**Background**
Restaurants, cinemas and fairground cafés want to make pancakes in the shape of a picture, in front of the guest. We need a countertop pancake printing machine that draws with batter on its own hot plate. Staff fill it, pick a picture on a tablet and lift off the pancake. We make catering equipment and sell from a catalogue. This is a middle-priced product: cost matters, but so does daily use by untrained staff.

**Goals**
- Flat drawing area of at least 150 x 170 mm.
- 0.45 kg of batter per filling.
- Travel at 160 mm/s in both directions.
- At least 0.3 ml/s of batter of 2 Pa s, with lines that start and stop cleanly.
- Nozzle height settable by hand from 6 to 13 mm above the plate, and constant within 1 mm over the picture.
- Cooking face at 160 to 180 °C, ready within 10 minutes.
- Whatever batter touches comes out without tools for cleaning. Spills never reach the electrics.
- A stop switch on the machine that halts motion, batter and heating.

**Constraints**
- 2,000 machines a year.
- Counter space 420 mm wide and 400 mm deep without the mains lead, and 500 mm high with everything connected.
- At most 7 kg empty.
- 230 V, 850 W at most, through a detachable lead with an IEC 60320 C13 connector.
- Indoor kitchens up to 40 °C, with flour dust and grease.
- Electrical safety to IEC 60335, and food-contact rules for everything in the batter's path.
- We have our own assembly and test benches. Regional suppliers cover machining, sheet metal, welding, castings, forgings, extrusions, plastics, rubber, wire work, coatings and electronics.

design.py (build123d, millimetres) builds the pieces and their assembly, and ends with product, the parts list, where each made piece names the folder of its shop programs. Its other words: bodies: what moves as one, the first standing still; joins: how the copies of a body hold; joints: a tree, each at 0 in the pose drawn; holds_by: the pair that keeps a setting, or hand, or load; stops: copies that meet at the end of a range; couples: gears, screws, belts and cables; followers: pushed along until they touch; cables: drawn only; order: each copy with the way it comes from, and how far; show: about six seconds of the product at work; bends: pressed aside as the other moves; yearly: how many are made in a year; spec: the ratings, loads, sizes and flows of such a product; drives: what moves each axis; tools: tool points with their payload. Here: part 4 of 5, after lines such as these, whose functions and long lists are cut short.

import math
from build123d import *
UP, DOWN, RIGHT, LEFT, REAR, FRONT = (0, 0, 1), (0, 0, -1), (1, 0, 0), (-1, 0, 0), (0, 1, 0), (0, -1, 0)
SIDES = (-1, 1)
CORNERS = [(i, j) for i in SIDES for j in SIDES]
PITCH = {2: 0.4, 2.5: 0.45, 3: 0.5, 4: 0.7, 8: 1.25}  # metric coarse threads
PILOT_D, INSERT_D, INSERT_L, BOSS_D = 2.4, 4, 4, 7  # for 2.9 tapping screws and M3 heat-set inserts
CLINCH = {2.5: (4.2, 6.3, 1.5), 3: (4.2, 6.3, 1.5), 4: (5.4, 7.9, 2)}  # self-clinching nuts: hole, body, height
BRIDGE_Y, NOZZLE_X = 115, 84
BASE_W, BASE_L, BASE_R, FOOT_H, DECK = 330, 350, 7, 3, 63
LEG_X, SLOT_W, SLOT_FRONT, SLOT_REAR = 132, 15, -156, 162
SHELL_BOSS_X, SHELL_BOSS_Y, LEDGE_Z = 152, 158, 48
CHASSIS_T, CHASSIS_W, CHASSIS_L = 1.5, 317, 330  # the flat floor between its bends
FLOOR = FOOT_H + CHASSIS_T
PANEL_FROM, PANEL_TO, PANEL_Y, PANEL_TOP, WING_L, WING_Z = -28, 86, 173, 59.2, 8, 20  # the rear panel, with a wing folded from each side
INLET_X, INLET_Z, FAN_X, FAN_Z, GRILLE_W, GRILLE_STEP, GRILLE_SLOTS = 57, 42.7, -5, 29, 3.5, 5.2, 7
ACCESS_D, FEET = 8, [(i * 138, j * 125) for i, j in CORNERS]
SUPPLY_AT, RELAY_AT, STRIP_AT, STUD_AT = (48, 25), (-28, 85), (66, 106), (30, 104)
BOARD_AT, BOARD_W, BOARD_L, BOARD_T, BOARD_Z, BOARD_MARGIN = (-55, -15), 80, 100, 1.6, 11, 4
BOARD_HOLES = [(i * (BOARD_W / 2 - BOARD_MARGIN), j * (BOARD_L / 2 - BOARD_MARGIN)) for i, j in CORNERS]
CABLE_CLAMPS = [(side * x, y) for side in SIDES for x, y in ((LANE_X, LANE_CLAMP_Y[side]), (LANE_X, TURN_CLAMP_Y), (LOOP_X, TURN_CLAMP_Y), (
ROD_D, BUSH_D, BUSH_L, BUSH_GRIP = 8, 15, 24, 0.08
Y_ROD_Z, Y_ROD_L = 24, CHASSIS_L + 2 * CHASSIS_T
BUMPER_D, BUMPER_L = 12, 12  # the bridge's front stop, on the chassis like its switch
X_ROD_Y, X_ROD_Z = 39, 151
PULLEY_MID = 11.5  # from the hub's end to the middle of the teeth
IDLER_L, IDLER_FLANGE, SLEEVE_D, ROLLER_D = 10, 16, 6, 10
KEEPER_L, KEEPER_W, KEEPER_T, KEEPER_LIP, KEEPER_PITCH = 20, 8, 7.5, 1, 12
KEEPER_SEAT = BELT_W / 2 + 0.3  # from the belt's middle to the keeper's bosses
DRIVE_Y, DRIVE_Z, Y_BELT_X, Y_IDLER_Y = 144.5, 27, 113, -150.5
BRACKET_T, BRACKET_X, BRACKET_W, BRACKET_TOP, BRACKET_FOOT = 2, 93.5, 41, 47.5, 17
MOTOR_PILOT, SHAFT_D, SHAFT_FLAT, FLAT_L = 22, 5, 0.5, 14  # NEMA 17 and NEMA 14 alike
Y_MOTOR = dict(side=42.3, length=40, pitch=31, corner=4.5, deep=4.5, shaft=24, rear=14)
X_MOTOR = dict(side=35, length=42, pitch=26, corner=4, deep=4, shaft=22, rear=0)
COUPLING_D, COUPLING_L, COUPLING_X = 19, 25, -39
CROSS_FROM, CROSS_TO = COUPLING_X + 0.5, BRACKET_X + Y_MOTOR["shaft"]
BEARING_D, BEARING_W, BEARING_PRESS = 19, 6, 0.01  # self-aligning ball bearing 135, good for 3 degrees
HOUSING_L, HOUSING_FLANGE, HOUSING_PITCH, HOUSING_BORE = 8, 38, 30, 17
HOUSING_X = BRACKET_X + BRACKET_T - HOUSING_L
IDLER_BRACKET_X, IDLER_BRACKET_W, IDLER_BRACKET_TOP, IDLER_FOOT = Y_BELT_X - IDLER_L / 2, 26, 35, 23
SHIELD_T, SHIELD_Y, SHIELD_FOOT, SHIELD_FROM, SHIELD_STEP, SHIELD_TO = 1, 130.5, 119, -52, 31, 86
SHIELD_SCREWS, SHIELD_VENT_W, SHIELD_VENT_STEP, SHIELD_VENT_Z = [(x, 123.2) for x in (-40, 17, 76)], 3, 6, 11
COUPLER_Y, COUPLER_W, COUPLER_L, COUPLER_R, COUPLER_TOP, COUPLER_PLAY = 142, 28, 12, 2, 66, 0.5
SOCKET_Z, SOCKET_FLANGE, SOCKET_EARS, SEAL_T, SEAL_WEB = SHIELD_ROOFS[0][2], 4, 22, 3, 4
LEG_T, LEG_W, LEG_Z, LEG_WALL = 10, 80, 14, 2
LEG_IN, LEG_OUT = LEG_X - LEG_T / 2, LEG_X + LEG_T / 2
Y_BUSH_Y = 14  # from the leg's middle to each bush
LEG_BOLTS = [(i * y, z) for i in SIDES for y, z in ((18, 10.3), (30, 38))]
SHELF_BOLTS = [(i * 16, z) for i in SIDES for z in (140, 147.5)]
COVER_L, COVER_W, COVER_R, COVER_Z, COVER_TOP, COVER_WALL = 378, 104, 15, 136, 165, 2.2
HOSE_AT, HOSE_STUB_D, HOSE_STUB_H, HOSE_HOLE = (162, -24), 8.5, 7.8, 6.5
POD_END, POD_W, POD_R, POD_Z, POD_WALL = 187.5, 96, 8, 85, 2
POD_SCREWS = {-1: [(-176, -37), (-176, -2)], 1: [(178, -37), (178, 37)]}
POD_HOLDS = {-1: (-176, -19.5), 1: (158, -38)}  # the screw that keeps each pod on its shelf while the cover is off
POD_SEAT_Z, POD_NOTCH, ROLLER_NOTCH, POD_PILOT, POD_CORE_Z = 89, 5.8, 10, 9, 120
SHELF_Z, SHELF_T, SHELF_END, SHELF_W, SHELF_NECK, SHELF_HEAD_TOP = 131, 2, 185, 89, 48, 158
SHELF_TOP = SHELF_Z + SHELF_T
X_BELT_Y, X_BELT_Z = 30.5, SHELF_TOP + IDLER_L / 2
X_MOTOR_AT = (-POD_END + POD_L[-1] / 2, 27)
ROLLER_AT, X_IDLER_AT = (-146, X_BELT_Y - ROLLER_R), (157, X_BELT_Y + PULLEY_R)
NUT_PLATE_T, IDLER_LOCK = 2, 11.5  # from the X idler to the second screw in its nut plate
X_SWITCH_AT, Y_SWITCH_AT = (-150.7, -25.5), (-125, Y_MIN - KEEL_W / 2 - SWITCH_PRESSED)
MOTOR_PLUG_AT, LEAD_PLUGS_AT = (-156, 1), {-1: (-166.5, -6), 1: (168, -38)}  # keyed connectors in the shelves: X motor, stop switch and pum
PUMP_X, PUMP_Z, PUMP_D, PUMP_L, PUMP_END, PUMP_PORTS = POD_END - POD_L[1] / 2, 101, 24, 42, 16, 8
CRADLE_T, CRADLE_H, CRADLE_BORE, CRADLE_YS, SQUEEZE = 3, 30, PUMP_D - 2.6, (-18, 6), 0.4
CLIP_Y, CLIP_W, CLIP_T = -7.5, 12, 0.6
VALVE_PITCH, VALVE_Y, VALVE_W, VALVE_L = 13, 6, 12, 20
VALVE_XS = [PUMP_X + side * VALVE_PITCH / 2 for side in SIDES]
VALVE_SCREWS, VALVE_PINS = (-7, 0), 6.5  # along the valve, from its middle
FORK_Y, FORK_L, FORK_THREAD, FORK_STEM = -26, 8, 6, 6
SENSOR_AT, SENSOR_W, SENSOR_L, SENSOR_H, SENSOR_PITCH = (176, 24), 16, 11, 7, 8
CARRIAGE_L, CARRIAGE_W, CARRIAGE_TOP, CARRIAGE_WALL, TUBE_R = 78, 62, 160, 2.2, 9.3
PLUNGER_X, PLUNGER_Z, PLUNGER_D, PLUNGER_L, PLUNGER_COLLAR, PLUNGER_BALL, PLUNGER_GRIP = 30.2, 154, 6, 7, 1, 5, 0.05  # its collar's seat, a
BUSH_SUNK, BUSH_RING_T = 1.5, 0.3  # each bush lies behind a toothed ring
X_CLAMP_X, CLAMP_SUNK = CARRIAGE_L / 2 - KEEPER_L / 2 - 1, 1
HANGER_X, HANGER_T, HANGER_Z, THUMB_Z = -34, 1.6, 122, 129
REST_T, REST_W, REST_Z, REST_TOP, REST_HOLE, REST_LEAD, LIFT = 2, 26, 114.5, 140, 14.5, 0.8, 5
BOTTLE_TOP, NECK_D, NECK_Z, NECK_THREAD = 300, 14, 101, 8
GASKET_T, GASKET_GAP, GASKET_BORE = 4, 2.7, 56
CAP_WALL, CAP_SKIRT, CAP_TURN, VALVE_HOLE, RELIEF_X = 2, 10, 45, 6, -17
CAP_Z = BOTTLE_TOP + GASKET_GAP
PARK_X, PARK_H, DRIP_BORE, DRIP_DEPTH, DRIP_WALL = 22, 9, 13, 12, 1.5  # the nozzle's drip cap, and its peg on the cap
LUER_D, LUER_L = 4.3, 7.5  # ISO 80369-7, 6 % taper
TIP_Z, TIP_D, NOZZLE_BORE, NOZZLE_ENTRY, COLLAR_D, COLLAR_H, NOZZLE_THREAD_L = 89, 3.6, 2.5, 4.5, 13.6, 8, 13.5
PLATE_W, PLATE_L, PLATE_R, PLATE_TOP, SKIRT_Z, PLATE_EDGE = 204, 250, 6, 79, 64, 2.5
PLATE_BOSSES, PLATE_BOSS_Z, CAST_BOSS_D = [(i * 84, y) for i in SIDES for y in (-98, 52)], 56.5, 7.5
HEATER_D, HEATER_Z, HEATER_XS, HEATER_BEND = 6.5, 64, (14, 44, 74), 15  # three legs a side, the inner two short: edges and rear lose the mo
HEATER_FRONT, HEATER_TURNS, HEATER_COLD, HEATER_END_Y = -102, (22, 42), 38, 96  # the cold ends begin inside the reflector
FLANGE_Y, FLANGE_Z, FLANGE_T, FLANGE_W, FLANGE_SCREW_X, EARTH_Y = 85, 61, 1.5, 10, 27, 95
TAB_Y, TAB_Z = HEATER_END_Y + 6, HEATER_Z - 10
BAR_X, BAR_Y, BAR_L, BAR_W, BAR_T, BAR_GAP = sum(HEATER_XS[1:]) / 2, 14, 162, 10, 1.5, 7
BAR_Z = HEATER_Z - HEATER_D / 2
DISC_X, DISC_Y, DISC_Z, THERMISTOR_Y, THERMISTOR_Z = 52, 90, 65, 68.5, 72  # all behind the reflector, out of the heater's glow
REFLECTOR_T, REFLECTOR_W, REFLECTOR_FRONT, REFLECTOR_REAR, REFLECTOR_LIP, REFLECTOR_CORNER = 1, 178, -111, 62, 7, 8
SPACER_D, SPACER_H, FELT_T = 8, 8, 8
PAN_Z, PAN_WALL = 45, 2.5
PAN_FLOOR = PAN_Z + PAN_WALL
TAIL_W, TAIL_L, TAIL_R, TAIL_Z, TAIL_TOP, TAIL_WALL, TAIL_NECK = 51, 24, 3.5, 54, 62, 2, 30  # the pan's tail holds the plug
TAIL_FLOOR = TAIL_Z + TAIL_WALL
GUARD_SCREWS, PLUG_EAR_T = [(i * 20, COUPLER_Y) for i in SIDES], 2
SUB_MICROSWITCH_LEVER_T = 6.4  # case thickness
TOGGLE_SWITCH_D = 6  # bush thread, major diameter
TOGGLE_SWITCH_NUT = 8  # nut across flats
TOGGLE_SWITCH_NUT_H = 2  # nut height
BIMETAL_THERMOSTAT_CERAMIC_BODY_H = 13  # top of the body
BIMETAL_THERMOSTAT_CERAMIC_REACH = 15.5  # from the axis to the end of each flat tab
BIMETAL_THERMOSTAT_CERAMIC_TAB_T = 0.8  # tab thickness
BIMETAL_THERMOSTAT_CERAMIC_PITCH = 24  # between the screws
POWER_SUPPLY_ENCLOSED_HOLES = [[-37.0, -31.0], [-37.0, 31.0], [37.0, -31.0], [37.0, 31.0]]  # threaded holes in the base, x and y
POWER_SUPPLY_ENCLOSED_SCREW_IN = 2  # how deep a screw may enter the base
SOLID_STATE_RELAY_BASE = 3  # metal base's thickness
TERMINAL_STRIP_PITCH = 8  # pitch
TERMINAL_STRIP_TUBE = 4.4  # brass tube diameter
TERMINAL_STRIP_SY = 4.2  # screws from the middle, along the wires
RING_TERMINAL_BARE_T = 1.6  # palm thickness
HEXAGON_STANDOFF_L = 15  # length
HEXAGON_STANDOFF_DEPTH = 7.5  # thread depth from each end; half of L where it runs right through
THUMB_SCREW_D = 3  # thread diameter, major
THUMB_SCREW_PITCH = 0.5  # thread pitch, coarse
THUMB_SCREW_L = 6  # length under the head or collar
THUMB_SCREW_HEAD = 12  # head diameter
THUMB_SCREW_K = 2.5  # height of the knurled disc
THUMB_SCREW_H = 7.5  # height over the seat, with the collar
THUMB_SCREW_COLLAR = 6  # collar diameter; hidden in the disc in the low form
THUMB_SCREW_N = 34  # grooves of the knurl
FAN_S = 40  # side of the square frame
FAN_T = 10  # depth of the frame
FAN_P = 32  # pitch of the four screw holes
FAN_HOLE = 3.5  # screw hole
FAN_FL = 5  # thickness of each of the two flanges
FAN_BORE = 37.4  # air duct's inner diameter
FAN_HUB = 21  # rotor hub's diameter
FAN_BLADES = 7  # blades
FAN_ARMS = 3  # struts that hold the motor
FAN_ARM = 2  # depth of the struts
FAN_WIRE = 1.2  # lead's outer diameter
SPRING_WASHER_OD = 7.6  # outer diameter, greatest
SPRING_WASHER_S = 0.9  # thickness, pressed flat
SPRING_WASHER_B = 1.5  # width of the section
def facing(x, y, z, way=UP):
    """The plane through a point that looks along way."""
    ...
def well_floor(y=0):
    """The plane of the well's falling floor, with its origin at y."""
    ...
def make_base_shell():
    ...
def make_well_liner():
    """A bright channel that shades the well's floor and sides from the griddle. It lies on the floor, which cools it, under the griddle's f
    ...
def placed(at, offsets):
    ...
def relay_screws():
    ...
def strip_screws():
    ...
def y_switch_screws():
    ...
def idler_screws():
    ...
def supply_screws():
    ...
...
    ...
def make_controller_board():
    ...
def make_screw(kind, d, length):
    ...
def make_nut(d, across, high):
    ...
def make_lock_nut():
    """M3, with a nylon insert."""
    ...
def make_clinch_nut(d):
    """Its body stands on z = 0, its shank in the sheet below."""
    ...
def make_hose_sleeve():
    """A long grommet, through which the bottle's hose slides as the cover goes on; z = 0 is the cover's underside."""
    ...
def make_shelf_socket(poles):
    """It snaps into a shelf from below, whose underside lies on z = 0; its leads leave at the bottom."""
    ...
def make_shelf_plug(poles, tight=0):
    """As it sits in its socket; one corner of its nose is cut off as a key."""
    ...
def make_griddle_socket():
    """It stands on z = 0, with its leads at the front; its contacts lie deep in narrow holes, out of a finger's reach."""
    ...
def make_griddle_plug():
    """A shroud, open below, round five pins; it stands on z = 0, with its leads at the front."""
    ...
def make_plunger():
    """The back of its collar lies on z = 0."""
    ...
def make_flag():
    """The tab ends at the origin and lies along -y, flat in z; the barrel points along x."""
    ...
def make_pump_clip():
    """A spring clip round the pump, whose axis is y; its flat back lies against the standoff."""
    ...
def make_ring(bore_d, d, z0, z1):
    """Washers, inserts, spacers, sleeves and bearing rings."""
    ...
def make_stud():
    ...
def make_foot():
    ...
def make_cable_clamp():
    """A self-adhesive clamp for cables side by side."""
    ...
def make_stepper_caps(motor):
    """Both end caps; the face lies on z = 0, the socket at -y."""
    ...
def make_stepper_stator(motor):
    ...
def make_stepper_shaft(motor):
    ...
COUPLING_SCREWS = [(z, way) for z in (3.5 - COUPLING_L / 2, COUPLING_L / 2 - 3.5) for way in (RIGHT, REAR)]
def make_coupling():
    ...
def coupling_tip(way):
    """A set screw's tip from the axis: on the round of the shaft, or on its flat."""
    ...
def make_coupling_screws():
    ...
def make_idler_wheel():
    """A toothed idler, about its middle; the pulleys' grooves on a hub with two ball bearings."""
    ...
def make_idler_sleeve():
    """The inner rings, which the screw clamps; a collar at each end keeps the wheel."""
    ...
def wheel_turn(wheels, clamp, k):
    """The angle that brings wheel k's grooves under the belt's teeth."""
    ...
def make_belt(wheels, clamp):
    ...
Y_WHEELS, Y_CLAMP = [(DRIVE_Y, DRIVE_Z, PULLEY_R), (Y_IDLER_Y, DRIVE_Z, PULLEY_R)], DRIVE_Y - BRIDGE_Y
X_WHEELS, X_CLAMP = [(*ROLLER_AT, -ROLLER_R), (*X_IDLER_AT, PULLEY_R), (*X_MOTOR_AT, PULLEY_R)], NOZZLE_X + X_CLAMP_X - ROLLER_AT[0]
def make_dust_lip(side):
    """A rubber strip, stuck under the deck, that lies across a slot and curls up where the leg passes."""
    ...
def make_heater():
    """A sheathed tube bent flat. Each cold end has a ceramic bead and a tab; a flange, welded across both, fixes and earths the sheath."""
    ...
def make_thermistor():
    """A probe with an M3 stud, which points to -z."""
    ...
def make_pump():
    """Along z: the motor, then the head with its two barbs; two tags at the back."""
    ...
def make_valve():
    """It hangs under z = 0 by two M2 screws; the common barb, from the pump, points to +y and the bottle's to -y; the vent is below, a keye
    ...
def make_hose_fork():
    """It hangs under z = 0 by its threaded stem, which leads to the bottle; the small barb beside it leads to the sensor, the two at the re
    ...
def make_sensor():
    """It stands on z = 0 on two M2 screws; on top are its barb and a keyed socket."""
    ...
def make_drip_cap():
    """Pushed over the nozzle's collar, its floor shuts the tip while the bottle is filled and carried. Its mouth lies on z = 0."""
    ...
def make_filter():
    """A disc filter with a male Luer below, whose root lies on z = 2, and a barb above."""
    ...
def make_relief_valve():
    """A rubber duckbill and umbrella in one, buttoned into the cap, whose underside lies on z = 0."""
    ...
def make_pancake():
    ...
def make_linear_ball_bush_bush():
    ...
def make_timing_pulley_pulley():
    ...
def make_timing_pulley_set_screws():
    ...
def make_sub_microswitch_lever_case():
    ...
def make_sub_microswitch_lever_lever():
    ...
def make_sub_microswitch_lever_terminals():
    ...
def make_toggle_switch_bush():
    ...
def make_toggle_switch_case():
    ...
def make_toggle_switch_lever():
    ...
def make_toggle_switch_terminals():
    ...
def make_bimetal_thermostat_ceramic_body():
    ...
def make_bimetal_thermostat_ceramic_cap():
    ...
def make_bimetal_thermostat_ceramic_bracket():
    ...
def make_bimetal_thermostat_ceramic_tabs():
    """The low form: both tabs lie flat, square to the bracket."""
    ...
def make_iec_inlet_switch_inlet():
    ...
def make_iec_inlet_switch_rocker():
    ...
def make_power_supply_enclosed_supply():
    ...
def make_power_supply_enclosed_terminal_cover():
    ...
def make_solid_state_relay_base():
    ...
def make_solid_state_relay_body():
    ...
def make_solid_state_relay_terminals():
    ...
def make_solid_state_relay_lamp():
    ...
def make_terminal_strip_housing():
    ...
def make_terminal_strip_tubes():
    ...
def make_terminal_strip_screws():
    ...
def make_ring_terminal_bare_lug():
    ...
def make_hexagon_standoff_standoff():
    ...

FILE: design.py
def make_thumb_screw_screw():
    top = (Align.CENTER, Align.CENTER, Align.MAX)
    with BuildPart() as screw:
        with Locations((0, 0, THUMB_SCREW_H)):
            Cylinder(THUMB_SCREW_HEAD / 2, THUMB_SCREW_K, align=top)
        chamfer(screw.edges(), THUMB_SCREW_K * 0.12)
        with Locations((0, 0, THUMB_SCREW_H - THUMB_SCREW_K / 2)), PolarLocations(THUMB_SCREW_HEAD / 2, THUMB_SCREW_N):
            Box(0.6, 0.6, THUMB_SCREW_K, rotation=(0, 0, 45), mode=Mode.SUBTRACT)  # straight knurl
        with Locations((0, 0, THUMB_SCREW_H - THUMB_SCREW_K / 2)):
            Cylinder(THUMB_SCREW_COLLAR / 2, THUMB_SCREW_H - THUMB_SCREW_K / 2, align=top)
        Cylinder(THUMB_SCREW_D / 2, THUMB_SCREW_L, align=top)
        chamfer(screw.faces().sort_by(Axis.Z)[0].edges(), THUMB_SCREW_PITCH * 0.6)
    return screw.part


def make_fan_frame():
    with BuildPart() as frame:
        with BuildSketch(Plane.XY, Plane.XY.offset(FAN_T - FAN_FL)):
            RectangleRounded(FAN_S, FAN_S, (FAN_S - FAN_P) * 0.42)
        extrude(amount=FAN_FL)
        with Locations((0, 0, FAN_T / 2)):
            Cylinder(FAN_S / 2 - 0.2, FAN_T)
            Cylinder(FAN_BORE / 2, FAN_T, mode=Mode.SUBTRACT)
        with Locations((0, 0, FAN_ARM / 2)):
            Cylinder(FAN_HUB / 2, FAN_ARM)  # motor's base, with the circuit board inside
        reach = (FAN_BORE + 1 - FAN_HUB) / 2 + 1
        for k in range(FAN_ARMS):
            with Locations(Location((0, 0, 0), (0, 0, 360 / FAN_ARMS * k - 90)) * Location((FAN_HUB / 2 - 1 + reach / 2, 0, FAN_ARM / 2))):
                Box(reach, 2 * FAN_WIRE + 1.4, FAN_ARM)
        with Locations(*[(x, y, FAN_T / 2) for x in (-FAN_P / 2, FAN_P / 2) for y in (-FAN_P / 2, FAN_P / 2)]):
            Cylinder(FAN_HOLE / 2, FAN_T, mode=Mode.SUBTRACT)
        with Locations((0, -FAN_HUB / 2 + 1 - FAN_S / 2, FAN_WIRE / 2)):
            Box(2 * FAN_WIRE + 0.1, FAN_S, FAN_WIRE + 0.1, mode=Mode.SUBTRACT)  # the leads' channel, out through the flange
    return frame.part


def make_fan_rotor():
    low, high = FAN_ARM + 0.4, FAN_T - 0.5
    tall, tip = high - low - 0.8, FAN_BORE / 2 - 0.012 * FAN_S - 0.1
    with BuildPart() as blade:
        for r, slant in ((FAN_HUB / 2 - 0.6, 48), (tip + 2, 28)):
            c, s = math.cos(math.radians(slant)), math.sin(math.radians(slant))
            half = tall / s / 2 * 0.94
            with BuildSketch(Plane((r, 0, (low + high) / 2), (0, c, s), (1, 0, 0))):
                with BuildLine():
                    ThreePointArc((-half, 0), (0, half * 0.14 + 0.5 + FAN_S / 150), (half, 0))
                    ThreePointArc((half, 0), (0, half * 0.14), (-half, 0))
                make_face()
        loft()
        with Locations((0, 0, (low + high) / 2)):
            Cylinder(tip, high - low, mode=Mode.INTERSECT)
    with BuildPart() as rotor:
        with Locations((0, 0, (low + high) / 2)):
            Cylinder(FAN_HUB / 2, high - low)
        fillet(rotor.edges().group_by(Axis.Z)[-1], FAN_HUB * 0.04)
        for k in range(FAN_BLADES):
            add(blade.part.rotate(Axis.Z, 360 / FAN_BLADES * k))
    return rotor.part


def make_spring_washer_washer():
    with BuildPart() as washer:
        Cylinder(SPRING_WASHER_OD / 2, SPRING_WASHER_S, align=(Align.CENTER, Align.CENTER, Align.MIN))
        Cylinder(SPRING_WASHER_OD / 2 - SPRING_WASHER_B, 3 * SPRING_WASHER_S, mode=Mode.SUBTRACT)
        with Locations(Location((SPRING_WASHER_OD / 2, 0, SPRING_WASHER_S / 2), (30, 0, 0))):  # the slanting split
            Box(SPRING_WASHER_OD / 2, 0.12 * SPRING_WASHER_B + 0.1, 4 * SPRING_WASHER_S, mode=Mode.SUBTRACT)
    return washer.part


# ---------------------------------------------------------------- assembly

def at(x, y, z, way=UP):
    return facing(x, y, z, way).location


def flag(place, along, barrel):
    """A receptacle on a tab that points along a way and ends at a place."""
    return Plane(origin=place, x_dir=barrel, z_dir=Vector(barrel).cross(Vector(along))).location


BRIDGE, CARRIAGE = Pos(0, BRIDGE_Y, 0), Pos(NOZZLE_X, BRIDGE_Y, 0)
LEG_HALVES = [BRIDGE * Pos(side * LEG_X, 0, 0) * Rot(0, 0, 90 + 90 * side * inner) for side in SIDES for inner in (1, -1)]  # left inner, left outer, right inner, right outer
INNER_HALVES = LEG_HALVES[::2]
Y_SHAFT = at(0, DRIVE_Y, DRIVE_Z, RIGHT) * Rot(0, 0, wheel_turn(Y_WHEELS, Y_CLAMP, 0))
Y_MOTOR_AT = at(-BRACKET_X, DRIVE_Y, DRIVE_Z, LEFT) * Rot(0, 0, -90)
X_MOTOR_FACE = BRIDGE * Pos(*X_MOTOR_AT, SHELF_Z)
X_SHAFT = X_MOTOR_FACE * Rot(0, 0, wheel_turn(X_WHEELS, X_CLAMP, 2))
PULLEYS = [Y_SHAFT * Rot(0, 90 - 90 * side, 0) * Pos(0, 0, Y_BELT_X - PULLEY_MID) for side in SIDES] + [X_SHAFT * Pos(0, 0, X_BELT_Z - SHELF_Z + PULLEY_MID) * Rot(0, 180, 0)]
IDLERS = [at(side * Y_BELT_X, Y_IDLER_Y, DRIVE_Z, RIGHT) * Rot(0, 0, wheel_turn(Y_WHEELS, Y_CLAMP, 1)) for side in SIDES] + [
    BRIDGE * Pos(*X_IDLER_AT, X_BELT_Z) * Rot(0, 0, wheel_turn(X_WHEELS, X_CLAMP, 1))]
ROLLER = BRIDGE * Pos(*ROLLER_AT, X_BELT_Z)
KEEPERS = [half * at(y_clamp()[0] - KEEPER_SEAT, 0, y_clamp()[2], RIGHT) for half in INNER_HALVES] + [
    CARRIAGE * at(X_CLAMP_X, x_keeper_y(), X_BELT_Z + KEEPER_SEAT, DOWN)]
KEEPER_SCREWS = [keeper * Pos(side * KEEPER_PITCH / 2, 0, 0) for keeper in KEEPERS for side in SIDES]
SWITCHES = [Pos(*Y_SWITCH_AT, FLOOR + SUB_MICROSWITCH_LEVER_T) * Rot(0, 180, 0), BRIDGE * Pos(*X_SWITCH_AT, SHELF_TOP) * Rot(0, 0, -90)]
STOP = BRIDGE * stop_seat().location * Rot(0, 0, -90)
INLET = at(INLET_X, PANEL_Y, INLET_Z, REAR) * Rot(0, 0, -90)
FAN = at(FAN_X, PANEL_Y - CHASSIS_T, FAN_Z, FRONT) * Rot(0, 0, 180)
SUPPLY, RELAY, STRIP = Pos(*SUPPLY_AT, FLOOR) * Rot(0, 0, 90), Pos(*RELAY_AT, FLOOR) * Rot(0, 0, -90), Pos(*STRIP_AT, FLOOR)
LUGS = [Pos(*STUD_AT, FLOOR + k * RING_TERMINAL_BARE_T) * Rot(0, 0, 90 - 120 * k) for k in range(3)] + [at(0, EARTH_Y, FLANGE_Z - FLANGE_T, DOWN) * Rot(0, 0, -90)]
THERMOSTATS = [at(side * DISC_X, DISC_Y, DISC_Z, DOWN) for side in SIDES]
FLAGS = [flag((i * DISC_X, DISC_Y + j * BIMETAL_THERMOSTAT_CERAMIC_REACH, DISC_Z - BIMETAL_THERMOSTAT_CERAMIC_BODY_H - BIMETAL_THERMOSTAT_CERAMIC_TAB_T / 2), (0, j, 0), (-i, 0, 0))
         for i, j in CORNERS] + [flag((side * HEATER_XS[0], TAB_Y, TAB_Z), DOWN, (side, 0, 0)) for side in SIDES]
PUMP = BRIDGE * at(PUMP_X, PUMP_END, PUMP_Z, REAR)
HOUSING = at(HOUSING_X, DRIVE_Y, DRIVE_Z, RIGHT)
BEARING = HOUSING * Pos(0, 0, HOUSING_L - BEARING_W)
X_BUSHES = [CARRIAGE * at(i * (CARRIAGE_L / 2 - BUSH_SUNK), j * X_ROD_Y, X_ROD_Z, (-i, 0, 0)) for i, j in CORNERS]
FILTER_Z = CAP_Z + LUER_L - 0.6

if __name__ == "__main__":
    m3 = {length: make_screw("ISO7380", 3, length) for length in (5, 6, 12, 14, 16, 25)}
    m4 = {length: make_screw("ISO7380", 4, length) for length in (6, 8, 10, 20)}
    m3_nut, insert, tapping = make_nut(3, 5.5, 2.4), make_ring(3, INSERT_D, -INSERT_L, 0), make_screw("TAPPING", 2.9, 9.5)
    leg_half, keeper, bush, y_rod, x_rod = make_leg_half(), make_belt_keeper(), make_linear_ball_bush_bush(), make_y_rod(), make_x_rod()
    drive_bracket, idler_bracket, y_belt = make_drive_bracket(), make_idler_bracket(), make_belt(Y_WHEELS, Y_CLAMP)
    pulley, set_screws, idler, sleeve = make_timing_pulley_pulley(), make_timing_pulley_set_screws(), make_idler_wheel(), make_idler_sleeve()
    switch = make_sub_microswitch_lever_case(), make_sub_microswitch_lever_lever(), make_sub_microswitch_lever_terminals()
    thermostat = (make_bimetal_thermostat_ceramic_body(), make_bimetal_thermostat_ceramic_cap(), make_bimetal_thermostat_ceramic_bracket(),
                  make_bimetal_thermostat_ceramic_tabs())
    foot, clinch, lug, clamp = make_foot(), make_ring(3, CLINCH[3][0], 0, BOARD_Z - FOOT_H), make_ring_terminal_bare_lug(), make_cable_clamp()
    bumper, fan_screw, switch_nut_plate = make_ring(ROD_D + 0.1, BUMPER_D, 0, BUMPER_L), make_screw("TAPPING", 3.9, 9.5), make_switch_nut_plate()
    lead_socket, lead_plug, receptacle, bar_spacer = make_shelf_socket(2), make_shelf_plug(2), make_flag(), make_ring(3.2, 7, 0, BAR_GAP)
    heater_bar, spacer, washer = make_heater_bar(), make_ring(4.3, SPACER_D, 0, SPACER_H), make_ring(4.3, 9, 0, 0.8)
    cradle, valve, bush_ring = make_pump_cradle(), make_valve(), make_ring(9, BUSH_D, -BUSH_RING_T, 0)
    clinch_nut, lock_nut, lock_washer = {d: make_clinch_nut(d) for d in CLINCH}, make_lock_nut(), make_spring_washer_washer()
    supply_screw, strip_screw, switch_screw = make_screw("ISO7045", 3, 3), make_screw("ISO7045", 2.5, 10), make_screw("ISO7045", 2, 10)
    valve_screw, sensor_screw, pod_screw = make_screw("ISO7045", 2, 5), make_screw("ISO4762", 2.5, 5), make_screw("ISO4762", 3, 50)
    pod_screws, relay_seat = POD_SCREWS[-1] + POD_SCREWS[1], FLOOR + SOLID_STATE_RELAY_BASE
    motor_holes, housing_holes = drive_bracket_holes()
    assembly = Compound(children=[
        make_chassis(),  # Chassis-1
        make_base_shell(),  # Base shell-1
        *[at(i * SHELL_BOSS_X, j * SHELL_BOSS_Y, LEDGE_Z - CHASSIS_T, DOWN) * tapping for i, j in CORNERS],  # Shell screw
        make_dust_lip(-1),  # Left dust lip-1
        make_dust_lip(1),  # Right dust lip-1
        *[Pos(x, y, FOOT_H) * foot for x, y in FEET],  # Foot
        *[Pos(x, y, FLOOR) * clamp for x, y in CABLE_CLAMPS],  # Cable clamp
        INLET * make_iec_inlet_switch_inlet(),  # Mains inlet-1
        INLET * make_iec_inlet_switch_rocker(),  # Mains rocker-1
        FAN * make_fan_frame(),  # Fan-1
        FAN * make_fan_rotor(),  # Fan rotor-1
        *[at(x, PANEL_Y, z, REAR) * fan_screw for x, z in fan_screws()],  # Fan screw
        make_shaft_guard(),  # Shaft guard-1
        *[Pos(x, y, FLOOR + SHIELD_T) * clinch_nut[3] for x, y in SHIELD_SCREWS],  # Shaft guard nut
        *[at(x, y, FOOT_H, DOWN) * m3[6] for x, y in SHIELD_SCREWS],  # Shaft guard screw
        Pos(0, COUPLER_Y, SOCKET_Z) * make_griddle_socket(),  # Griddle socket-1
        *[at(x, y, SOCKET_Z - SHIELD_T, DOWN) * clinch_nut[3] for x, y in socket_screws()],  # Socket nut
        *[Pos(x, y, SOCKET_Z + PLUG_EAR_T) * m3[6] for x, y in socket_screws()],  # Socket screw
        Pos(0, COUPLER_Y, SOCKET_Z + SOCKET_FLANGE) * make_socket_seal(),  # Socket seal-1
        SUPPLY * make_power_supply_enclosed_supply(),  # Power supply-1
        SUPPLY * make_power_supply_enclosed_terminal_cover(),  # Power supply flap-1
        *[at(x, y, FOOT_H, DOWN) * supply_screw for x, y in supply_screws()],  # Supply screw
        RELAY * make_solid_state_relay_base(),  # Heater relay base-1
        RELAY * make_solid_state_relay_body(),  # Heater relay-1
        RELAY * make_solid_state_relay_terminals(),  # Heater relay terminals-1
        RELAY * make_solid_state_relay_lamp(),  # Heater relay lamp-1
        *[at(x, y, FOOT_H, DOWN) * clinch_nut[4] for x, y in relay_screws()],  # Relay nut
        *[Pos(x, y, relay_seat) * washer for x, y in relay_screws()],  # Relay washer
        *[Pos(x, y, relay_seat + 0.8) * lock_washer for x, y in relay_screws()],  # Relay lock washer
        *[Pos(x, y, relay_seat + 0.8 + SPRING_WASHER_S) * m4[8] for x, y in relay_screws()],  # Relay screw
        STRIP * make_terminal_strip_housing(),  # Terminal strip-1
        STRIP * make_terminal_strip_tubes(),  # Terminal strip tubes-1
        STRIP * make_terminal_strip_screws(),  # Terminal strip clamps-1
        *[Pos(x, y, FLOOR + TERMINAL_STRIP_TUBE + 2) * strip_screw for x, y in strip_screws()],  # Strip screw
        *[at(x, y, FOOT_H, DOWN) * clinch_nut[2.5] for x, y in strip_screws()],  # Strip nut
        Pos(*STUD_AT, FOOT_H) * make_stud(),  # Earth stud-1
        *[place * lug for place in LUGS[:3]],  # Earth lug
        LUGS[2] * Pos(0, 0, RING_TERMINAL_BARE_T) * lock_washer,  # Earth lock washer-1
        LUGS[2] * Pos(0, 0, RING_TERMINAL_BARE_T + SPRING_WASHER_S) * make_nut(4, 7, 3.2),  # Earth nut-1
        *[Pos(x, y, FOOT_H) * clinch for x, y in placed(BOARD_AT, BOARD_HOLES)],  # Board standoff
        Pos(*BOARD_AT, BOARD_Z) * make_controller_board(),  # Controller board-1
        *[Pos(x, y, BOARD_Z + BOARD_T) * m3[6] for x, y in placed(BOARD_AT, BOARD_HOLES)],  # Board screw
        *[place * switch[0] for place in SWITCHES],  # Limit switch
        *[place * switch[1] for place in SWITCHES],  # Limit switch lever
        *[place * switch[2] for place in SWITCHES],  # Limit switch terminals
        *[at(x, y, FOOT_H, DOWN) * switch_screw for x, y in y_switch_screws()],  # Y switch screw
        Pos(*Y_SWITCH_AT, FLOOR + SUB_MICROSWITCH_LEVER_T) * switch_nut_plate,  # Switch nut plate-1
        *[BRIDGE * Pos(x, y, SHELF_TOP + SUB_MICROSWITCH_LEVER_T) * switch_screw for x, y in x_switch_screws()],  # X switch screw
        BRIDGE * at(*X_SWITCH_AT, SHELF_Z, DOWN) * Rot(0, 0, 90) * switch_nut_plate,  # Switch nut plate-2
        *[Pos(side * BRACKET_X, DRIVE_Y, 0) * Rot(0, 0, 90 - 90 * side) * drive_bracket for side in SIDES],  # Drive bracket
        *[Pos(x, y, FLOOR + BRACKET_T) * clinch_nut[4] for x, y in bracket_screws()],  # Drive bracket nut
        *[at(x, y, FOOT_H, DOWN) * m4[6] for x, y in bracket_screws()],  # Drive bracket screw
        Y_MOTOR_AT * make_stepper_caps(Y_MOTOR),  # Y motor-1
        Y_MOTOR_AT * make_stepper_stator(Y_MOTOR),  # Y motor stator-1
        Y_SHAFT * Rot(0, 180, 0) * Pos(0, 0, BRACKET_X) * make_stepper_shaft(Y_MOTOR),  # Y motor shaft-1
        *[Y_MOTOR_AT * Pos(x, y, BRACKET_T) * m3[6] for x, y in motor_holes],  # Y motor screw
        Y_SHAFT * Pos(0, 0, COUPLING_X) * make_coupling(),  # Coupling-1
        Y_SHAFT * Pos(0, 0, COUPLING_X) * make_coupling_screws(),  # Coupling set screws-1
        Y_SHAFT * Pos(0, 0, CROSS_FROM) * make_cross_shaft(),  # Cross shaft-1
        HOUSING * make_bearing_housing(),  # Bearing housing-1
        *[HOUSING * Pos(x, y, HOUSING_L) * m3[6] for x, y in housing_holes],  # Housing screw
        BEARING * make_ring(13, BEARING_D, 0, BEARING_W),  # Bearing outer ring-1
        BEARING * make_ring(SHAFT_D + 0.02, 12.4, 0, BEARING_W),  # Bearing inner ring-1
        *[place * pulley for place in PULLEYS],  # Pulley
        *[place * set_screws for place in PULLEYS],  # Pulley set screws
        *[Pos(side * IDLER_BRACKET_X, Y_IDLER_Y, 0) * Rot(0, 0, 90 - 90 * side) * idler_bracket for side in SIDES],  # Idler bracket
        *[Pos(x, y, FLOOR + BRACKET_T) * clinch_nut[3] for x, y in idler_screws()],  # Idler bracket nut
        *[at(x, y, FOOT_H, DOWN) * m3[6] for x, y in idler_screws()],  # Idler bracket screw
        *[place * idler for place in IDLERS],  # Idler
        *[place * sleeve for place in IDLERS],  # Idler sleeve
        *[at(side * (Y_BELT_X + IDLER_L / 2), Y_IDLER_Y, DRIVE_Z, (side, 0, 0)) * m3[16] for side in SIDES],  # Y idler screw
        *[at(side * (IDLER_BRACKET_X - BRACKET_T), Y_IDLER_Y, DRIVE_Z, (-side, 0, 0)) * lock_nut for side in SIDES],  # Y idler nut
        *[at(side * Y_BELT_X, 0, 0, RIGHT) * y_belt for side in SIDES],  # Y belt
        *[at(side * LEG_X, 0, Y_ROD_Z, REAR) * y_rod for side in SIDES],  # Y rod
        *[at(i * LEG_X, j * (Y_ROD_L / 2 + CHASSIS_T), Y_ROD_Z, (0, j, 0)) * m4[10] for i, j in CORNERS],  # Y rod screw
        *[at(side * LEG_X, -Y_ROD_L / 2, Y_ROD_Z, REAR) * bumper for side in SIDES],  # Y bumper
        *[place * leg_half for place in LEG_HALVES],  # Leg half
        *[BRIDGE * at(i * LEG_X, j * Y_BUSH_Y, Y_ROD_Z, (0, j, 0)) * bush for i, j in CORNERS],  # Y bush
        *[half * at(-LEG_T / 2, y, z, LEFT) * m3[14] for half in INNER_HALVES for y, z in LEG_BOLTS],  # Leg bolt
        *[half * at(LEG_T / 2, y, z, RIGHT) * lock_nut for half in INNER_HALVES for y, z in LEG_BOLTS],  # Leg nut
        *[place * keeper for place in KEEPERS],  # Belt keeper
        *[place * insert for place in KEEPER_SCREWS[:4] + [place * Pos(0, 0, KEEPER_T) for place in KEEPER_SCREWS[4:]]],  # Keeper insert
        *[place * Pos(0, 0, KEEPER_T) * m3[12] for place in KEEPER_SCREWS[:4]],  # Keeper screw
        *[CARRIAGE * Pos(X_CLAMP_X + side * KEEPER_PITCH / 2, x_keeper_y(), CARRIAGE_TOP - CLAMP_SUNK) * m3[25] for side in SIDES],  # X keeper screw
        BRIDGE * make_motor_shelf(),  # Motor shelf-1
        BRIDGE * make_pump_shelf(),  # Pump shelf-1
        *[half * at(LEG_T / 2, y, z, RIGHT) * m3[14] for half in INNER_HALVES for y, z in SHELF_BOLTS],  # Shelf bolt
        *[half * at(-LEG_T / 2 - SHELF_T, y, z, LEFT) * clinch_nut[3] for half in INNER_HALVES for y, z in SHELF_BOLTS],  # Shelf nut
        BRIDGE * Pos(*MOTOR_PLUG_AT, SHELF_Z) * make_shelf_socket(4),  # Motor socket-1
        BRIDGE * Pos(*MOTOR_PLUG_AT, SHELF_Z) * make_shelf_plug(4),  # Motor plug-1
        *[BRIDGE * Pos(*LEAD_PLUGS_AT[side], SHELF_Z) * lead_socket for side in SIDES],  # Lead socket
        *[BRIDGE * Pos(*LEAD_PLUGS_AT[side], SHELF_Z) * lead_plug for side in SIDES],  # Lead plug
        X_MOTOR_FACE * make_stepper_caps(X_MOTOR),  # X motor-1
        X_MOTOR_FACE * make_stepper_stator(X_MOTOR),  # X motor stator-1
        X_SHAFT * make_stepper_shaft(X_MOTOR),  # X motor shaft-1
        *[BRIDGE * Pos(x, y, SHELF_TOP) * m3[5] for x, y in x_motor_screws()],  # X motor screw
        ROLLER * make_ring(SLEEVE_D + 0.06, ROLLER_D, 0.5 - IDLER_L / 2, IDLER_L / 2 - 0.5),  # Guide roller-1
        ROLLER * sleeve,  # Guide roller sleeve-1
        ROLLER * Pos(0, 0, IDLER_L / 2) * m3[16],  # Guide roller screw-1
        BRIDGE * at(*ROLLER_AT, SHELF_Z, DOWN) * Rot(0, 0, 30) * lock_nut,  # Guide roller nut-1
        IDLERS[2] * Pos(0, 0, IDLER_L / 2) * m3[16],  # X idler screw-1
        BRIDGE * Pos(*x_idler_screws()[1], SHELF_TOP) * m3[5],  # X idler lock screw-1
        BRIDGE * at(X_IDLER_AT[0], X_IDLER_AT[1] - IDLER_LOCK / 2, SHELF_Z, DOWN) * Rot(0, 0, 90) * make_idler_nut_plate(),  # Idler nut plate-1
        BRIDGE * Pos(0, 0, X_BELT_Z) * make_belt(X_WHEELS, X_CLAMP),  # X belt-1
        *[BRIDGE * at(0, side * X_ROD_Y, X_ROD_Z, RIGHT) * x_rod for side in SIDES],  # X rod
        *[BRIDGE * at(i * (LEG_OUT + SHELF_T), j * X_ROD_Y, X_ROD_Z, (i, 0, 0)) * m4[10] for i, j in CORNERS],  # X rod screw

        BRIDGE * make_bridge_cover(),  # Bridge cover-1
        *[BRIDGE * at(x, y, SHELF_TOP, DOWN) * insert for x, y in pod_screws],  # Cover insert
        BRIDGE * make_motor_pod(),  # Motor pod-1
        BRIDGE * make_pump_pod(),  # Pump pod-1
        *[BRIDGE * at(x, y, POD_SEAT_Z, DOWN) * pod_screw for x, y in pod_screws],  # Pod screw
        *[BRIDGE * Pos(*POD_HOLDS[side], SHELF_TOP) * tapping for side in SIDES],  # Pod top screw
        STOP * make_toggle_switch_bush(),  # Stop switch bush-1
        STOP * Pos(0, 0, POD_WALL) * make_nut(TOGGLE_SWITCH_D, TOGGLE_SWITCH_NUT, TOGGLE_SWITCH_NUT_H),  # Stop switch nut-1
        STOP * make_toggle_switch_case(),  # Stop switch-1
        STOP * make_toggle_switch_lever(),  # Stop switch lever-1
        STOP * make_toggle_switch_terminals(),  # Stop switch terminals-1
        PUMP * make_pump(),  # Air pump-1
        BRIDGE * Pos(PUMP_X, CLIP_Y, PUMP_Z) * make_pump_clip(),  # Pump clip-1
        BRIDGE * Pos(PUMP_X, CLIP_Y, SHELF_Z - HEXAGON_STANDOFF_L) * make_hexagon_standoff_standoff(),  # Pump standoff-1
        BRIDGE * Pos(PUMP_X, CLIP_Y, SHELF_TOP) * m3[6],  # Pump standoff screw-1
        BRIDGE * at(PUMP_X, CLIP_Y, SHELF_Z - HEXAGON_STANDOFF_L - CLIP_T, DOWN) * m3[5],  # Pump clip screw-1
        *[BRIDGE * at(PUMP_X, y, PUMP_Z, FRONT) * cradle for y in CRADLE_YS],  # Pump cradle
        BRIDGE * Pos(VALVE_XS[0], VALVE_Y, SHELF_Z) * valve,  # Suction valve-1
        BRIDGE * Pos(VALVE_XS[1], VALVE_Y, SHELF_Z) * valve,  # Pressure valve-1
        *[BRIDGE * Pos(x, y, SHELF_TOP) * valve_screw for x, y in valve_screws()],  # Valve screw
        BRIDGE * Pos(*SENSOR_AT, SHELF_TOP) * make_sensor(),  # Pressure sensor-1
        *[BRIDGE * at(x, y, SHELF_Z, DOWN) * valve_screw for x, y in sensor_screws()],  # Sensor screw
        BRIDGE * Pos(PUMP_X, FORK_Y, SHELF_Z) * make_hose_fork(),  # Hose fork-1
        BRIDGE * Pos(VALVE_XS[0], FORK_Y, SHELF_TOP) * make_nut(FORK_THREAD, 8, 3),  # Hose fork nut-1
        BRIDGE * Pos(*HOSE_AT, COVER_TOP - COVER_WALL) * make_hose_sleeve(),  # Hose sleeve-1
        CARRIAGE * make_carriage(),  # Carriage-1
        *[place * bush for place in X_BUSHES],  # X bush
        *[place * bush_ring for place in X_BUSHES],  # X bush ring
        CARRIAGE * at(PLUNGER_X, 0, PLUNGER_Z, LEFT) * make_plunger(),  # Bottle plunger-1
        CARRIAGE * at(HANGER_X + HANGER_T, 0, THUMB_Z, RIGHT) * Rot(0, 0, 30) * m3_nut,  # Thumb screw nut-1
        CARRIAGE * at(HANGER_X - REST_T, 0, THUMB_Z, LEFT) * make_thumb_screw_screw(),  # Thumb screw-1
        CARRIAGE * make_bottle_rest(),  # Bottle rest-1
        CARRIAGE * make_bottle(),  # Bottle-1
        CARRIAGE * Pos(0, 0, TIP_Z) * make_nozzle(),  # Nozzle-1
        CARRIAGE * Pos(0, 0, CAP_Z - GASKET_T) * make_cap_gasket(),  # Cap gasket-1
        CARRIAGE * make_cap(),  # Cap-1
        CARRIAGE * Pos(0, 0, FILTER_Z) * make_filter(),  # Air filter-1
        CARRIAGE * Pos(RELIEF_X, 0, CAP_Z) * make_relief_valve(),  # Relief valve-1
        CARRIAGE * Pos(PARK_X, 0, CAP_Z + CAP_WALL) * make_drip_cap(),  # Drip cap-1
        well_floor().location * make_well_liner(),  # Well liner-1
        make_griddle_plate(),  # Griddle plate-1
        make_heater(),  # Heater-1
        *[Pos(0, BAR_Y, z) * heater_bar for z in (BAR_Z + BAR_GAP, BAR_Z - BAR_T)],  # Heater bar
        *[Pos(side * BAR_X, BAR_Y, BAR_Z) * bar_spacer for side in SIDES],  # Heater bar spacer
        *[at(side * BAR_X, BAR_Y, BAR_Z - BAR_T, DOWN) * m3[16] for side in SIDES],  # Heater bar screw
        *[at(x, y, FLANGE_Z - FLANGE_T, DOWN) * m4[8] for x, y in flange_screws()],  # Heater flange screw
        THERMOSTATS[0] * thermostat[0],  # Thermostat-1
        THERMOSTATS[0] * thermostat[1],  # Thermostat cap-1
        THERMOSTATS[0] * thermostat[2],  # Thermostat bracket-1
        THERMOSTATS[0] * thermostat[3],  # Thermostat tabs-1
        THERMOSTATS[1] * thermostat[0],  # Thermal cut-out-1
        THERMOSTATS[1] * thermostat[1],  # Thermal cut-out cap-1
        THERMOSTATS[1] * thermostat[2],  # Thermal cut-out bracket-1
        THERMOSTATS[1] * thermostat[3],  # Thermal cut-out tabs-1
        *[place * Pos(side * BIMETAL_THERMOSTAT_CERAMIC_PITCH / 2, 0, 0.9) * sensor_screw for place in THERMOSTATS for side in SIDES],  # Thermostat screw
        *[place * receptacle for place in FLAGS],  # Receptacle
        at(0, THERMISTOR_Y, THERMISTOR_Z, DOWN) * make_thermistor(),  # Thermistor-1
        LUGS[3] * lug,  # Griddle earth lug-1
        LUGS[3] * Pos(0, 0, RING_TERMINAL_BARE_T) * lock_washer,  # Griddle earth washer-1
        LUGS[3] * Pos(0, 0, RING_TERMINAL_BARE_T + SPRING_WASHER_S) * m4[10],  # Earth screw-1
        Pos(0, 0, PLATE_BOSS_Z - REFLECTOR_T) * make_reflector(),  # Reflector-1
        *[Pos(x, y, PAN_FLOOR) * spacer for x, y in PLATE_BOSSES],  # Ceramic spacer
        Pos(0, 0, PAN_FLOOR) * make_insulation(),  # Insulation-1
        make_heater_housing(),  # Heater housing-1
        *[at(x, y, PAN_Z, DOWN) * m4[20] for x, y in PLATE_BOSSES],  # Plate screw
        Pos(0, COUPLER_Y, TAIL_FLOOR) * make_griddle_plug(),  # Griddle plug-1
        make_terminal_cover(),  # Terminal cover-1
        *[at(x, y, TAIL_Z, DOWN) * make_screw("TAPPING", 2.9, 13) for x, y in GUARD_SCREWS],  # Terminal cover screw
        Pos(0, 0, PLATE_TOP) * make_pancake(),  # Pancake-1
    ])


# ---------------------------------------------------------------- product

def copies(name, *numbers):
    return [f"{name}-{k}" for k in numbers]


def first(name, count):
    return copies(name, *range(1, count + 1))


def one(*names):
    return [f"{name}-1" for name in names]


def put(names, way=None, travel=30):
    return {"put": names, "from": list(way), "travel": travel} if way else {"put": names}


def thread(male, d, start, end, pitch=None):
    return {"male": male, "d": d, "pitch": pitch or PITCH[d], "from": list(start), "to": list(end)}


def made(folder, material, finish, threads=()):
    return {"folder": folder, "material": material, "finish": finish, **({"threads": list(threads)} if threads else {})}


def unit(name, material, finish, grams, threads=()):
    return {"bought": name, "material": material, "finish": finish, "grams": grams, **({"threads": list(threads)} if threads else {})}


def stepper(name, label, motor, grams):
    holes = [thread(False, 3, (i * motor["pitch"] / 2, j * motor["pitch"] / 2, 0), (i * motor["pitch"] / 2, j * motor["pitch"] / 2, -motor["deep"])) for i, j in CORNERS]
    return {name: unit(label, "die-cast aluminium", "aluminium", grams[0], holes), f"{name} stator": unit(label, "laminated steel", "black paint", grams[1]),
            f"{name} shaft": unit(label, "stainless steel 303", "ground steel", grams[2])}


def disc_switch(name, label):
    return {name: unit(label, "steatite ceramic", "white ceramic", 4.2), f"{name} cap": unit(label, "aluminium", "aluminium", 0.8),
            f"{name} bracket": unit(label, "stainless steel", "stainless steel", 1.5), f"{name} tabs": unit(label, "nickel-plated steel", "nickel", 1.4)}


def point(place, x=0, y=0, z=0):
    return [round(c, 2) for c in (place * Pos(x, y, z)).position]


def heading(place, way=UP):
    return [round(b - a, 4) for a, b in zip(place.position, (place * Pos(*way)).position)]


def hinge(name, on, place, at=(0, 0, 0), axis=UP, **more):
    """The joint of a body of the same name, given in the coordinates of a part."""
    return {"name": name, "type": "hinge", "on": on, "moves": name, "at": point(place, *at), "axis": heading(place, axis), **more}


RED, BLACK, STEEL = "#e02a1a plastic", "black plastic", "galvanised steel DX51D"
PULLEY, IDLER = "timing pulley GT2, 20 teeth, 6 mm belt, bore 5", "toothed idler GT2, 20 teeth, 6 mm belt, bore 3, on two sealed ball bearings"
GUIDE_ROLLER, BALL_BUSH = "smooth belt roller 10 x 9, bore 3, on two sealed ball bearings", "linear ball bush 8 x 15 x 24, standard, 274 N"
LIMIT_SWITCH, TOGGLE = "subminiature microswitch with lever, 20 x 10, 5 A, push-on tabs 2.8", "miniature toggle switch, bush M6 x 0.75, on-off, 3 A"
C14, PSU = "IEC appliance inlet with switch and fuse, C14, 10 A, snap-in, 1.5 mm", "enclosed power supply 24 V 50 W, 2.2 A, 99 x 82 x 30"
SSR, TERMINALS = "solid state relay 10 A, 24 to 380 V AC, control 3 to 32 V DC", "terminal strip, 3 poles, 2.5 mm2, 450 V, 24 A"
FORK, VALVE = "bulkhead four-way hose connector, three barbs 1.6 and one 2.5, with nut M6 x 0.75", "miniature 3/2 solenoid valve 24 V 1.5 W, 12 x 12 x 20, keyed socket"
FAN_UNIT, BEARING_135 = "axial fan 40 x 40 x 10, 24 V, 11 m3/h", "self-aligning ball bearing 135, 5 x 19 x 6, greased"
VALVE_THREADS = [thread(False, 2, (0, y, 0), (0, y, -4)) for y in VALVE_SCREWS]
BEAM_COUPLING = "beam coupling 19 x 25, bores 5 and 5, with set screws"
STRIP_CLAMPS = [(k * TERMINAL_STRIP_PITCH, side * TERMINAL_STRIP_SY) for k in (-1, 0, 1) for side in SIDES]
# Set screws, rod screws and the screws in nut plates are locked with thread glue. The supply's screws may enter it by 2 at most. The griddle's screws are stainless.
STANDARD = {
    "ISO7380 M3x5": ["X motor screw", "X idler lock screw", "Pump clip screw"],
    "ISO7380 M3x6": ["Idler bracket screw", "Board screw", "Y motor screw", "Housing screw", "Shaft guard screw", "Socket screw", "Pump standoff screw"],
    "ISO7380 M3x12": ["Keeper screw"], "ISO7380 M3x14": ["Leg bolt", "Shelf bolt"], "ISO7380 M3x25": ["X keeper screw"],
    "ISO7380 M3x16": ["X idler screw", "Y idler screw", "Guide roller screw", "Heater bar screw"],
    "ISO7380 M4x6": ["Drive bracket screw"], "ISO7380 M4x8": ["Relay screw", "Heater flange screw"],
    "ISO7380 M4x10": ["Y rod screw", "X rod screw", "Earth screw"], "ISO7380 M4x20": ["Plate screw"], "ISO4762 M3x50": ["Pod screw"],
    "ISO7045 M2x5": ["Valve screw", "Sensor screw"], "ISO7045 M2x10": ["Y switch screw", "X switch screw"], "ISO7045 M2.5x10": ["Strip screw"],
    "ISO7045 M3x3": ["Supply screw"], "ISO4762 M2.5x5": ["Thermostat screw"],
    "TAPPING 2.9x9.5": ["Shell screw", "Pod top screw"], "TAPPING 2.9x13": ["Terminal cover screw"], "TAPPING 3.9x9.5": ["Fan screw"],
    "ISO4032 M3": ["Thumb screw nut"], "ISO4032 M4": ["Earth nut"], "ISO7089 M4": ["Relay washer"], "ISO10511 M3": ["Leg nut", "Y idler nut", "Guide roller nut"],
    "CLINCH M2.5": ["Strip nut"], "CLINCH M3": ["Idler bracket nut", "Shelf nut", "Shaft guard nut", "Socket nut"], "CLINCH M4": ["Relay nut", "Drive bracket nut"],
    "INSERT M3x4": ["Keeper insert", "Cover insert"], "STANDOFF M3x8": ["Board standoff"], "STUD M4x12": ["Earth stud"], "FOOT 20x3": ["Foot"]}

PIECES = {
    "Base shell": made("base_shell", "PC V0", RED),  # its seats under the griddle reach 92 C, too hot for PC-ABS
    "Chassis": made("chassis", STEEL, "zinc steel"),
    "Drive bracket": made("drive_bracket", STEEL, "zinc steel"),
    "Idler bracket": made("idler_bracket", STEEL, "zinc steel"),
    "Shaft guard": made("shaft_guard", STEEL, "zinc steel"),
    "Socket seal": made("socket_seal", "foam", "white foam"),  # closed-cell silicone sponge
    "Switch nut plate": made("switch_nut_plate", STEEL, "zinc steel"),
    "Idler nut plate": made("idler_nut_plate", STEEL, "zinc steel"),
    "Bearing housing": made("bearing_housing", "aluminium 6061-T6", "aluminium"),
    "Cross shaft": made("cross_shaft", "stainless steel 303", "stainless steel"),
    "Y rod": made("y_rod", "hardened shaft steel", "ground steel"),
    "X rod": made("x_rod", "hardened shaft steel", "ground steel"),
    "Leg half": made("leg_half", "PA6-GF30", RED),
    "Belt keeper": made("belt_keeper", "acetal (POM)", BLACK),
    "Motor shelf": made("motor_shelf", STEEL, "zinc steel"),
    "Pump shelf": made("pump_shelf", STEEL, "zinc steel"),
    "Bridge cover": made("bridge_cover", "PC-ABS V0", RED),
    "Motor pod": made("motor_pod", "PC-ABS V0", BLACK),
    "Pump pod": made("pump_pod", "PC-ABS V0", BLACK),
    "Pump cradle": made("pump_cradle", "foam", "dark grey foam"),
    "Carriage": made("carriage", "PA6-GF30", RED),
    "Bottle rest": made("bottle_rest", "stainless steel 304", "stainless steel"),
    "Bottle": made("bottle", "PP", "#e6b862 plastic", [thread(False, NECK_THREAD, (0, 0, NECK_Z), (0, 0, REST_Z))]),
    "Nozzle": made("nozzle", "stainless steel 303", "stainless steel", [thread(True, NECK_THREAD, (0, 0, nozzle_profile()[5][1]), (0, 0, nozzle_profile()[-1][1]))]),
    "Cap": made("cap", "PP", "white plastic"),
    "Cap gasket": made("cap_gasket", "foam", "white foam"),  # closed-cell silicone sponge, food grade
    "Well liner": made("well_liner", "aluminium 3003-H14", "aluminium"),
    "Griddle plate": made("griddle_plate", "aluminium A380", "#2a2827 paint"),  # black PTFE on top and skirt only; inside the reflector the underside has black silicone paint, good to 600 C
    "Heater bar": made("heater_bar", "stainless steel 304", "stainless steel"),
    "Reflector": made("reflector", "aluminium 3003-H14", "aluminium"),
    "Insulation": made("insulation", "felt", "white felt"),  # needled mineral fibre, good to 700 C
    "Heater housing": made("heater_housing", "PPS-GF40", BLACK),
    "Terminal cover": made("terminal_cover", "PPS-GF40", BLACK),
    "Controller board": made("controller_board", "FR4", "green"),
    **{name: {"bought": size} for size, names in STANDARD.items() for name in names},
    **stepper("Y motor", "NEMA 17 stepper motor 42 x 40, double shaft 5, 0.42 N m, 1.7 A", Y_MOTOR, (53, 215, 12)),
    **stepper("X motor", "NEMA 14 stepper motor 35 x 42, shaft 5, 0.25 N m, 1.5 A", X_MOTOR, (38, 172, 10)),
    "Coupling": unit(BEAM_COUPLING, "aluminium 6061", "aluminium", 15, [thread(False, 3, point(at(0, 0, z, way), z=SHAFT_D / 2), point(at(0, 0, z, way), z=COUPLING_D / 2)) for z, way in COUPLING_SCREWS]),
    "Coupling set screws": unit(BEAM_COUPLING, "steel 45H", "black steel", 1, [thread(True, 3, point(at(0, 0, z, way), z=coupling_tip(way)), point(at(0, 0, z, way), z=coupling_tip(way) + 6)) for z, way in COUPLING_SCREWS]),
    "Pulley": unit(PULLEY, "aluminium 6061", "aluminium", 6, [thread(False, 3, (2.5, 0, 3.5), (8, 0, 3.5)), thread(False, 3, (0, 2.5, 3.5), (0, 8, 3.5))]),
    "Pulley set screws": unit(PULLEY, "steel 45H", "black steel", 0.45, [thread(True, 3, (2.5, 0, 3.5), (7.5, 0, 3.5)), thread(True, 3, (0, 2.5, 3.5), (0, 7.5, 3.5))]),
    "Idler": unit(IDLER, "aluminium 6061", "aluminium", 3.5),
    "Idler sleeve": unit(IDLER, "bearing steel", "ground steel", 1.5),
    "Guide roller": unit(GUIDE_ROLLER, "bearing steel", "ground steel", 3),
    "Guide roller sleeve": unit(GUIDE_ROLLER, "bearing steel", "ground steel", 1.5),
    "Y belt": {**unit("toothed belt GT2, 6 wide, glass cord, cut to 630", "rubber", "black rubber", 4.5), "flexible": True},
    "X belt": {**unit("toothed belt GT2, 6 wide, glass cord, cut to 690", "rubber", "black rubber", 5), "flexible": True},
    "Y bush": unit(BALL_BUSH, "bearing steel", "ground steel", 16),
    "X bush": unit(BALL_BUSH, "bearing steel", "ground steel", 16),
    "X bush ring": unit("self-locking toothed retaining ring for a bore of 15", "spring steel", "black steel", 0.25),
    "Bearing outer ring": unit(BEARING_135, "bearing steel", "ground steel", 5.5),
    "Bearing inner ring": unit(BEARING_135, "bearing steel", "ground steel", 3.5),
    "Y bumper": unit("round spacer M8 x 12, bore 8.1, outside 12, nylon", "pa6", "white plastic", 0.8),
    "Fan": unit(FAN_UNIT, "pbt, glass-filled", BLACK, 10),
    "Fan rotor": unit(FAN_UNIT, "pbt, glass-filled, on a steel ring magnet", "dark grey plastic", 6.8),
    "Griddle socket": unit("cordless appliance connector, socket, 3 poles 250 V 10 A and 2 signal poles, 200 C, with leads", "pps and brass", BLACK, 14),
    "Griddle plug": unit("cordless appliance connector, plug, 3 poles 250 V 10 A and 2 signal poles, 200 C, with leads", "pps and brass", BLACK, 11),
    "Receptacle": unit("flag receptacle 6.3 x 0.8, bare, 340 C, crimped", "nickel-plated steel", "nickel", 0.8),
    **{f"{name} {half}": unit(f"keyed wire connector, pitch 3, 5 A, {poles} poles, {kind}", "pa6", BLACK, 0.4 * poles)
       for name, poles in (("Motor", 4), ("Lead", 2)) for half, kind in (("socket", "snap-in panel socket"), ("plug", "latching plug"))},
    **{name: unit("spring lock washer M4, DIN 127 B, 4.1 x 7.6 x 0.9", "zinc steel", "zinc steel", 0.186) for name in ("Relay lock washer", "Earth lock washer")},
    "Left dust lip": {**unit("self-adhesive EPDM sealing strip 0.5 x 17, cut to 314, left", "rubber EPDM", "#a9a4b4 rubber", 3.3), "flexible": True},
    "Right dust lip": {**unit("self-adhesive EPDM sealing strip 0.5 x 17, cut to 314, right", "rubber EPDM", "#a9a4b4 rubber", 3.3), "flexible": True},
    "Cable clamp": unit("self-adhesive flat cable clamp 16 x 16, for 10 x 2.2", "pa6", "white plastic", 1),
    "Limit switch": unit(LIMIT_SWITCH, "pbt", BLACK, 1.3),
    "Limit switch lever": unit(LIMIT_SWITCH, "stainless steel 301", "stainless steel", 0.15),
    "Limit switch terminals": unit(LIMIT_SWITCH, "brass", "silver-plated", 0.2),
    "Stop switch": unit(TOGGLE, "thermoset plastic", BLACK, 1.2),
    "Stop switch bush": unit(TOGGLE, "brass", "nickel plated", 2.1, [thread(True, 6, (0, 0, 0.5), (0, 0, 9), 0.75)]),
    "Stop switch nut": unit("panel nut M6 x 0.75, 8 across flats", "brass", "nickel plated", 0.45, [thread(False, 6, (0, 0, 0), (0, 0, TOGGLE_SWITCH_NUT_H), 0.75)]),
    "Stop switch lever": unit(TOGGLE, "brass", "chrome", 0.9),
    "Stop switch terminals": unit(TOGGLE, "brass", "tinned", 0.12),
    "Mains inlet": unit(C14, "pa6", BLACK, 27),
    "Mains rocker": unit(C14, "pc", "red plastic", 1.5),
    "Power supply": unit(PSU, "aluminium", "aluminium", 230, [thread(False, 3, (x, y, 0), (x, y, POWER_SUPPLY_ENCLOSED_SCREW_IN)) for x, y in POWER_SUPPLY_ENCLOSED_HOLES]),
    "Power supply flap": unit(PSU, "pc", "clear", 1.5),
    "Heater relay": unit(SSR, "white plastic, potted", "white plastic", 75),
    "Heater relay base": unit(SSR, "aluminium", "aluminium", 20.5),
    "Heater relay terminals": unit(SSR, "brass, nickel plated", "nickel", 7.6),
    "Heater relay lamp": unit(SSR, "clear red plastic", "red plastic", 0.01),
    "Terminal strip": unit(TERMINALS, "pa6", "white plastic", 2.6),
    "Terminal strip tubes": unit(TERMINALS, "brass", "brass", 2.9, [thread(False, 2.5, (x, y, 4.8), (x, y, 5.419)) for x, y in STRIP_CLAMPS]),
    "Terminal strip clamps": unit(TERMINALS, "zinc steel", "zinc steel", 1.1, [thread(True, 2.5, (x, y, 4.8), (x, y, 9.75)) for x, y in STRIP_CLAMPS]),
    "Earth lug": unit("bare ring terminal 2.5 mm2, M4", "copper, tinned", "tin", 1.2),
    "Griddle earth lug": unit("high-temperature ring terminal 2.5 mm2, M4, 650 C", "nickel", "nickel", 1.2),
    "Griddle earth washer": unit("spring lock washer M4, DIN 127 B, 4.1 x 7.6 x 0.9, stainless", "stainless steel 301", "stainless steel", 0.186),
    "Heater": unit(f"tubular heating element 230 V 800 W, heat-resisting sheath 6.5, bent flat 155 x 208, cold ends {HEATER_COLD}, welded flange", "stainless steel 321", "dark grey steel", 122),
    **disc_switch("Thermostat", "ceramic bimetal disc thermostat, 180 C, opens when hot, 10 A, flat tabs"),
    **disc_switch("Thermal cut-out", "ceramic one-shot thermal fuse, disc type, 210 C, 10 A, flat tabs"),
    "Thermistor": unit("NTC thermistor probe 100k, 300 C, M3 stud", "brass", "brass", 1.3, [thread(True, 3, (0, 0, 0), (0, 0, -3))]),
    "Ceramic spacer": unit("steatite spacer 4.3 x 8 x 8", "steatite ceramic", "white ceramic", 0.8),
    "Heater bar spacer": unit("steatite spacer 3.2 x 7 x 7", "steatite ceramic", "white ceramic", 0.6),
    "Pump standoff": unit("hexagon standoff M3 x 15, female-female, 5.5 across flats, brass", "brass", "brass", 2.64,
                          [thread(False, 3, (0, 0, z), (0, 0, HEXAGON_STANDOFF_DEPTH)) for z in (0, HEXAGON_STANDOFF_L)]),
    "Pump clip": {**unit("spring tool clip for 24, 12 wide", "spring steel", "zinc steel", 3), "flexible": True},
    "Pressure sensor": unit("gauge pressure sensor, -10 to 10 kPa, 3.3 V, analogue output, barb 1.6, keyed socket", "pbt", BLACK, 2.5,
                            [thread(False, 2, (side * SENSOR_PITCH / 2, 0, 0), (side * SENSOR_PITCH / 2, 0, 4)) for side in SIDES]),
    "Air pump": unit("diaphragm air pump 24 V 2 W, pressure and vacuum, 1 l/min, 24 x 42", "steel and pom", "zinc steel", 42),
    "Suction valve": unit(f"{VALVE}, open at rest", "steel and pbt", BLACK, 11, VALVE_THREADS),
    "Pressure valve": unit(f"{VALVE}, closed at rest", "steel and pbt", BLACK, 11, VALVE_THREADS),
    "Hose fork": unit(FORK, "PP", "white plastic", 1.6, [thread(True, FORK_THREAD, (-VALVE_PITCH / 2, 0, 1), (-VALVE_PITCH / 2, 0, FORK_STEM), 0.75)]),
    "Hose fork nut": unit(FORK, "PP", "white plastic", 0.1, [thread(False, FORK_THREAD, (0, 0, 0), (0, 0, 3), 0.75)]),
    "Hose sleeve": unit("sleeve grommet for a 4 hose and a 6.5 hole", "silicone", "white rubber", 0.5),
    "Drip cap": unit("round end cap 13 x 12, food grade", "silicone", "white rubber", 1.2),
    "Air filter": unit("disc filter 25, water-repellent PTFE membrane of 5 um, male Luer and hose barb", "PP", "white plastic", 2.5),
    "Relief valve": unit("two-way relief valve, duckbill and umbrella, opens at 3 kPa inward and 10 kPa outward, for a 6 hole", "silicone", "white rubber", 0.5),
    "Bottle plunger": unit("press-in spring plunger 6 x 7 with collar, POM ball 5, stroke 1.6, 6 to 12 N", "stainless steel and pom", "stainless steel", 0.9),
    "Thumb screw": unit("knurled thumb screw M3 x 6, with collar, head 12 x 7.5", "stainless steel 303", "stainless steel", 3.5, [thread(True, 3, (0, 0, 0), (0, 0, -THUMB_SCREW_L))]),
